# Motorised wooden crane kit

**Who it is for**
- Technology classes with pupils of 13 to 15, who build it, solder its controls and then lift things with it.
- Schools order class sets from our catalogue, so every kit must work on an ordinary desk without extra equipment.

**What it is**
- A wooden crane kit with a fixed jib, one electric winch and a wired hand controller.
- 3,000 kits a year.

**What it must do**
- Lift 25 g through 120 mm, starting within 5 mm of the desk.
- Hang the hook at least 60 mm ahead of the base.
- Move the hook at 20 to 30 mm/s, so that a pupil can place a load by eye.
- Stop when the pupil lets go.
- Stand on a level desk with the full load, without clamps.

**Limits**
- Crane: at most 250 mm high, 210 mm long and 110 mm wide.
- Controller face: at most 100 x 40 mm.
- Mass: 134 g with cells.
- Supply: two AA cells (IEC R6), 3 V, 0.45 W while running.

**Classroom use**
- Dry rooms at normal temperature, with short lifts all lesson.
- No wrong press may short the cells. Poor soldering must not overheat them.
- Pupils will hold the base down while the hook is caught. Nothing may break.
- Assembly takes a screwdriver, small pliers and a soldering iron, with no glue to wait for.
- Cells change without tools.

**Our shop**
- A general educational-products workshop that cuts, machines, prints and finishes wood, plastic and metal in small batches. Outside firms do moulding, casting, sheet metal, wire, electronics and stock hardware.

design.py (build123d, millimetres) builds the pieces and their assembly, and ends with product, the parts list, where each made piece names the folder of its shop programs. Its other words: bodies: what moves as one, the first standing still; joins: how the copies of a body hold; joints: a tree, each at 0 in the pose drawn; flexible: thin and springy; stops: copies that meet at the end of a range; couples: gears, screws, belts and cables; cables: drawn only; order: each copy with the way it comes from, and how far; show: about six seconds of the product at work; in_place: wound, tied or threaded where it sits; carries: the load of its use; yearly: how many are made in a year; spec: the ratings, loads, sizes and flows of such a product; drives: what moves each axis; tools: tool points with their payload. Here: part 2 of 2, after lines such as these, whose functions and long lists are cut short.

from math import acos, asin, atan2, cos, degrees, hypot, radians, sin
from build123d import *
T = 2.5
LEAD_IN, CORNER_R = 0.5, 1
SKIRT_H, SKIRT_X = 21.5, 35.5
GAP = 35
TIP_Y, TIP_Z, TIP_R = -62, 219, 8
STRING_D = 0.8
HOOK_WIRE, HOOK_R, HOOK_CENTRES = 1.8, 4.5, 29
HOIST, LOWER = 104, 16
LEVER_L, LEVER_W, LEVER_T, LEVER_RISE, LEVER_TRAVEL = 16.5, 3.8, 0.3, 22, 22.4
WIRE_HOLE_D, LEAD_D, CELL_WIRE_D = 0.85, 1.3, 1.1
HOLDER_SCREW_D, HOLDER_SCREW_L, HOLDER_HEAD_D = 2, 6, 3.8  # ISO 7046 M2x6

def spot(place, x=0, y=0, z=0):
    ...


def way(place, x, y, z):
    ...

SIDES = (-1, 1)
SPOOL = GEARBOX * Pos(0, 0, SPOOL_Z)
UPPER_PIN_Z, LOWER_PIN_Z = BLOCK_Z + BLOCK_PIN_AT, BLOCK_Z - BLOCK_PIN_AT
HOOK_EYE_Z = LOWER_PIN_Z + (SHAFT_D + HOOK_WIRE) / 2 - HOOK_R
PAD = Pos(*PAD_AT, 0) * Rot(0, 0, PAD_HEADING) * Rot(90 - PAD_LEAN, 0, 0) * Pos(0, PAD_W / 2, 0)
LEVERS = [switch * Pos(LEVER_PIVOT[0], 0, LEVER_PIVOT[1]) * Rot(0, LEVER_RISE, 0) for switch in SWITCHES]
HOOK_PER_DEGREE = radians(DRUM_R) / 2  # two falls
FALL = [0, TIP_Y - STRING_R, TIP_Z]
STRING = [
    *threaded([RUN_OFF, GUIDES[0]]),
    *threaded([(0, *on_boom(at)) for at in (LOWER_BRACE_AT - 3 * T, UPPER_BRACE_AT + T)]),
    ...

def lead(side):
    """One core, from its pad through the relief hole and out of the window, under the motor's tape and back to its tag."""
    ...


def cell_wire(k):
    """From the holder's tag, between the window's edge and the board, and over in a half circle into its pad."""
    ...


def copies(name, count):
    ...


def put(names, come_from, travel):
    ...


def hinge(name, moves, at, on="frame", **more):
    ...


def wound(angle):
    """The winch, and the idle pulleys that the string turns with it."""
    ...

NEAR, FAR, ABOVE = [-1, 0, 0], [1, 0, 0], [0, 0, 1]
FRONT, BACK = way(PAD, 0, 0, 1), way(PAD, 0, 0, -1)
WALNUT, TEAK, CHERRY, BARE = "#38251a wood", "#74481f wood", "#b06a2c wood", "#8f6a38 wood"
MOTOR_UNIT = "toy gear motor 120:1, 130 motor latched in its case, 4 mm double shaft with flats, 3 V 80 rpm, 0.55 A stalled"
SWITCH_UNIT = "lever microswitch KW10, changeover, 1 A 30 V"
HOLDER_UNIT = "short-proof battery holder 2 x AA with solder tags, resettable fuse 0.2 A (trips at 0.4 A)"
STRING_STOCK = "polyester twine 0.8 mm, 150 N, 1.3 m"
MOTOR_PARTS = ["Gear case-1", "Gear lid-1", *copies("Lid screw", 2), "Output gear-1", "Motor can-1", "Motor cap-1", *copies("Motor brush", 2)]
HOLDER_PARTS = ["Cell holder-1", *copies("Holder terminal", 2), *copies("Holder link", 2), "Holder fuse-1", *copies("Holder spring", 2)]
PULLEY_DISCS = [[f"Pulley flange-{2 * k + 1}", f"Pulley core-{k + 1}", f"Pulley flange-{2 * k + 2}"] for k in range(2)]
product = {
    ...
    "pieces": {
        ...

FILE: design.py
        "Block spacer": {"folder": "block_spacer", "material": "MDF", "finish": TEAK},
        "Controller plate": {"folder": "controller_plate", "material": "MDF", "finish": CHERRY},
        "Tip shaft": {"folder": "tip_shaft", "material": "spring steel", "finish": "zinc steel"},
        "Block pin": {"folder": "block_pin", "material": "spring steel", "finish": "zinc steel"},
        "Foot pin": {"folder": "block_pin", "material": "spring steel", "finish": "zinc steel"},
        "Hook": {"folder": "hook", "material": "mild steel S235", "finish": "brass"},
        "Switch board": {"folder": "switch_board", "material": "FR4", "finish": "#4a342c plastic"},
        "Deck screw": {"bought": "TAPPING 2.9x8"},
        "Brace screw": {"bought": "TAPPING 2.9x8"},
        "Block screw": {"bought": "TAPPING 2.9x8"},
        "Gearbox screw": {"bought": "TAPPING 2.6x10"},
        "Board screw": {"bought": "ISO7045 M2.5x8"},
        "Board nut": {"bought": "ISO4032 M2.5"},
        "Holder screw": {"bought": "countersunk screw ISO 7046, M2 x 6", "material": "steel", "finish": "zinc steel", "grams": 0.16,
                         "threads": [{"male": True, "d": HOLDER_SCREW_D, "pitch": 0.4, "from": [0, 0, (HOLDER_SCREW_D - HOLDER_HEAD_D) / 2], "to": [0, 0, -HOLDER_SCREW_L]}]},
        "Holder nut": {"bought": "ISO4032 M2"},
        "Pulley bush": {"bought": "brass tubular rivet 3 x 0.4 x 8, flat head", "material": "brass C260", "finish": "brass", "grams": 0.26},
        "Spool": {"bought": "hobby winch spool, flange 26, barrel 10 x 16, for a 4 mm shaft with flats", "material": "PA6", "finish": "#e0701e plastic", "grams": 2.2},
        "Winch shaft": {"bought": "grooved pin ISO 8741, 2 x 14", "material": "steel", "finish": "zinc steel", "grams": 0.35},
        "Cell": {"bought": "CELL AA", "finish": "grey paint", "grams": 17},
        # The gear motor weighs 24 g: the case counts its gear train, the can its magnets and armature
        "Gear case": {"bought": MOTOR_UNIT, "material": "PA6", "finish": "#2b93b3 plastic", "grams": 6.5},
        "Gear lid": {"bought": MOTOR_UNIT, "material": "PA6", "finish": "#2b93b3 plastic", "grams": 1.4},
        "Lid screw": {"bought": MOTOR_UNIT, "material": "steel", "finish": "zinc steel", "grams": 0.3},
        "Output gear": {"bought": MOTOR_UNIT, "material": "acetal (POM)", "finish": "#2b93b3 plastic", "grams": 0.9},
        "Motor can": {"bought": MOTOR_UNIT, "material": "steel", "finish": "zinc steel", "grams": 14},
        "Motor cap": {"bought": MOTOR_UNIT, "material": "PA6", "finish": "#d93a26 plastic", "grams": 0.8},
        "Motor brush": {"bought": MOTOR_UNIT, "material": "phosphor bronze", "finish": "brass", "grams": 0.03},
        "Motor tape": {"bought": "PVC insulating tape 19 mm", "material": "PVC", "finish": "#1c1f4a plastic", "grams": 0.5},
        "String winding": {"bought": STRING_STOCK, "material": "fabric", "finish": "#e2c6a2 plastic", "grams": 0.37},
        "String knot": {"bought": STRING_STOCK, "material": "fabric", "finish": "#e2c6a2 plastic", "grams": 0.02},
        "Switch body": {"bought": SWITCH_UNIT, "material": "PA6", "finish": "black plastic", "grams": 0.6},
        "Switch lever": {"bought": SWITCH_UNIT, "material": "stainless steel 304", "finish": "stainless steel", "grams": 0.15},
        "Switch button": {"bought": SWITCH_UNIT, "material": "PA6", "finish": "red plastic", "grams": 0.01},
        "LED": {"bought": "red LED 3 mm, 2 V 20 mA", "material": "PC", "finish": "#a01810 plastic", "grams": 0.15},
        "Resistor": {"bought": "carbon film resistor 150 ohm, 0.125 W, axial", "material": "ceramic", "finish": "#c9a36a plastic", "grams": 0.1},
        "Cell holder": {"bought": HOLDER_UNIT, "material": "PP", "finish": "black plastic", "grams": 6},
        "Holder terminal": {"bought": HOLDER_UNIT, "material": "brass C260", "finish": "nickel", "grams": 0.15},
        "Holder link": {"bought": HOLDER_UNIT, "material": "brass C260", "finish": "nickel", "grams": 0.15},
        "Holder fuse": {"bought": HOLDER_UNIT, "material": "conductive polymer", "finish": "dark grey plastic", "grams": 0.03},
        "Holder spring": {"bought": HOLDER_UNIT, "material": "spring steel", "finish": "nickel", "grams": 0.15, "flexible": True},
    },
    "bodies": {
        "frame": ["Deck-1"],  # also takes the controller, which only hangs on its lead and does not steady the crane
        "drum": ["Output gear-1", "Spool-1", "Winch shaft-1", "Drum flange-1", "String winding-1"],
        "tip pulley": ["Pulley bush-1", *PULLEY_DISCS[0]],
        "block": [*copies("Block cheek", 2), *copies("Block spacer", 2), *copies("Block screw", 4), *copies("Block pin", 2), "Collar-3", "Collar-4"],
        "block pulley": ["Pulley bush-2", *PULLEY_DISCS[1]],
        "hook": ["Hook-1"],
        "up lever": ["Switch lever-1", "Switch button-1"],
        "down lever": ["Switch lever-2", "Switch button-2"],
    },
    "joins": [
        ["Near plate-1", "Deck-1", "snap"], ["Far plate-1", "Deck-1", "snap"],
        ["Foot pin-1", "Near plate-1", "press"], ["Foot pin-2", "Far plate-1", "press"],
        *[["Tip shaft-1", other, "press"] for other in ("Near plate-1", "Far plate-1", "Collar-1", "Collar-2")],
        *[[pin, cheek_name, "press"] for pin in copies("Block pin", 2) for cheek_name in copies("Block cheek", 2)],
        ["Block pin-1", "Collar-3", "press"], ["Block pin-1", "Collar-4", "press"],
        *[[name, f"Pulley bush-{k + 1}", "press"] for k in range(2) for name in PULLEY_DISCS[k]],
        ["Motor tape-1", "Gear case-1", "glue"], ["Motor tape-1", "Motor can-1", "glue"],  # the tape's own adhesive; it holds only the lead
        ["Spool-1", "Output gear-1", "press"],  # a push fit: the flats drive the spool, and the far plate keeps it on
        ["Winch shaft-1", "Spool-1", "press"], ["Drum flange-1", "Winch shaft-1", "press"],
        ["String winding-1", "Spool-1", "tie"], ["String knot-1", "Upper brace-1", "tie"],
        *[[name, "Switch board-1", "solder"] for name in (*copies("Switch body", 2), "LED-1", "Resistor-1")],
        ["Holder spring-1", "Holder link-1", "crimp"], ["Holder spring-2", "Holder terminal-2", "crimp"],
        *[[name, "Cell holder-1", "snap"] for name in copies("Cell", 2)],
    ],
    "joints": [
        # The winch turns without end and has no limit switch: the lever is let go when the block reaches the upper brace, or the block rides round it.
        # Its range is the hook's way from the table to that brace
        hinge("winch", "drum", spot(SPOOL), range=[-int(LOWER / HOOK_PER_DEGREE), int(HOIST / HOOK_PER_DEGREE)]),
        hinge("tip pulley", "tip pulley", [0, TIP_Y, TIP_Z]),
        {"name": "hoist", "type": "cord", "on": "frame", "moves": "block", "at": FALL, "axis": [0, 0, -1], "range": [-HOIST, LOWER]},
        hinge("block pulley", "block pulley", [0, TIP_Y, UPPER_PIN_Z], on="block"),
        hinge("hook swing", "hook", [0, TIP_Y, LOWER_PIN_Z], on="block", slack=True),
        *[hinge(name, name, spot(place), axis=way(PAD, 0, -1, 0), range=[0, LEVER_TRAVEL], holds_by=[f"Switch lever-{k + 1}", f"Switch body-{k + 1}"])
          for k, (name, place) in enumerate(zip(("up lever", "down lever"), LEVERS))],
    ],
    "stops": [{"joint": name, "at": LEVER_TRAVEL, "between": [f"Switch lever-{k + 1}", f"Switch body-{k + 1}"]} for k, name in enumerate(("up lever", "down lever"))],
    "couples": [{"follows": "hoist", "drive": "winch", "ratio": -HOOK_PER_DEGREE, "drum": "Spool-1"}],
    # 9600 rpm and 1.15 mN m stalled, through 120:1 at 66%: 80 rpm and 0.09 N m at the drum, 26 mm/s at the hook
    # Stalled with the base held down it pulls up to 17 N on the string and 36 N on each foot pin (7 MPa in its hole), which the shafts, braces and feet are sized for.
    "drives": [{"joint": "winch", "by": ["Gear case-1", "Output gear-1"], "rated": 0.02, "peak": 0.09, "speed": 480, "brake": False}],
    # Tipping sets the rating: the crane goes over at 51 g on a level table, and on a slope of 7 degrees with 25 g; empty it stands to 22.
    "tools": [{"on": "Hook-1", "at": [0, TIP_Y, HOOK_EYE_Z - HOOK_CENTRES - HOOK_R + HOOK_WIRE / 2], "payload_kg": 0.025}],
    "carries": [{"on": ["Hook-1"], "newtons": 0.25}],
    # Supply: one rail, 3 V from two AA cells, 0.15 A running and 0.55 A stalled at most, by the two short wires to the switch board.
    # Fuse: between the two cells, so it lies in every short of the tags, wires or board; it cuts a lasting stall back to under 0.4 A, 0.9 W in the motor
    # Motor: driven by the two 1 A changeover switches, each common to one core of the 0.25 mm2 twin lead.
    # Stop: a released lever cuts the cells off and shorts the motor, which brakes it. No encoder, sensor or fan.
    "cables": [
        {"d": STRING_D, "finish": "#e2c6a2 plastic", "through": STRING},
        {"d": LEAD_D, "finish": "#c0281e plastic", "through": lead(1)},
        {"d": LEAD_D, "finish": "black plastic", "through": lead(-1)},
        {"d": CELL_WIRE_D, "finish": "#c0281e plastic", "through": cell_wire(0)},
        {"d": CELL_WIRE_D, "finish": "black plastic", "through": cell_wire(1)},
    ],
    "order": [
        {"put": copies("End skirt", 2)},
        put("Side skirt-1", NEAR, 10), put("Side skirt-2", FAR, 10),
        put("Deck-1", ABOVE, 10), put(copies("Deck screw", 4), ABOVE, 12),
        {"group": "gearbox", "steps": [
            {"put": MOTOR_PARTS}, {"put": ["Motor tape-1"], "in_place": "wound"},
            put("Spool-1", FAR, 10), put("Winch shaft-1", FAR, 12), put("Drum flange-1", FAR, 12),
            {"put": ["String winding-1"], "in_place": "wound"}]},
        {"group": "tip pulley", "steps": [{"put": ["Pulley bush-1"]}, *[put(name, FAR, 10) for name in PULLEY_DISCS[0]]]},
        {"group": "boom", "steps": [
            {"put": ["Near plate-1"]}, put("@gearbox", FAR, 60), put("Gearbox screw-1", NEAR, 12),
            put(["Lower brace-1", "Upper brace-1"], FAR, 10), put(["Brace screw-1", "Brace screw-2"], NEAR, 12),
            put("Tip shaft-1", FAR, 10), put("Collar-1", FAR, 35), put("@tip pulley", FAR, 35), put("Collar-2", FAR, 25),
            put("Far plate-1", FAR, 10), put(["Brace screw-3", "Brace screw-4"], FAR, 12)]},
        put("@boom", ABOVE, 15),
        *[{"put": [f"Foot pin-{k + 1}"], "path": [[-s * (SKIRT_X - T / 2 - GAP / 2 + LEAD_IN), 0, 0], [0, 0, -SKIRT_H]]} for k, s in enumerate(SIDES)],
        {"group": "block pulley", "steps": [{"put": ["Pulley bush-2"]}, *[put(name, FAR, 10) for name in PULLEY_DISCS[1]]]},
        {"group": "block", "steps": [
            {"put": ["Block cheek-1"]}, put(copies("Block spacer", 2), FAR, 10), put(["Block screw-1", "Block screw-2"], NEAR, 12),
            put(copies("Block pin", 2), FAR, 25), put("Collar-3", FAR, 25), put("@block pulley", FAR, 25), put("Collar-4", FAR, 15),
            put("Hook-1", FAR, 20), put("Block cheek-2", FAR, 10), put(["Block screw-3", "Block screw-4"], FAR, 12)]},
        put("@block", [0, -1, 0], 30),
        {"put": ["String knot-1"], "in_place": "tied"},
        {"group": "board", "steps": [
            {"put": ["Switch board-1"]},
            *[put([f"Switch body-{k}", f"Switch lever-{k}", f"Switch button-{k}"], FRONT, 10) for k in (1, 2)], put("LED-1", FRONT, 15), put("Resistor-1", FRONT, 15)]},
        {"group": "controller", "steps": [
            {"put": ["Controller plate-1"]}, put("@board", BACK, 20), put(copies("Board screw", 2), FRONT, 12), put(copies("Board nut", 2), BACK, 8),
            put(HOLDER_PARTS, BACK, 10), put(copies("Holder screw", 2), BACK, 25), put(copies("Holder nut", 2), FRONT, 8), put(copies("Cell", 2), BACK, 20)]},
        put("@controller", ABOVE, 40),
    ],
    "show": [
        {"move": {"down lever": LEVER_TRAVEL}, "seconds": 0.3},
        {"move": wound(-280), "seconds": 0.6, "steady": True},
        {"move": {"down lever": 0}, "seconds": 0.3},
        {"move": {"up lever": LEVER_TRAVEL}, "seconds": 0.3},
        {"light": True, "seconds": 0.1},
        {"move": wound(1670), "seconds": 4.2, "steady": True},
        {"move": {"up lever": 0}, "seconds": 0.3},
        {"light": False, "seconds": 0.1},
    ],
    "spec": {
        "grams": 134,
        "size": [None, None, TIP_Z + TIP_R],
        "volts": 3,
        "watts": 0.45,
        "loads": [{"joint": "winch", "newton_metres": 0.09}],
        "work": [{"drive": "winch", "by": "motor", "out": "hoist", "travel": HOIST + LOWER, "newtons": 0.25, "rated": 20}],
    },
}
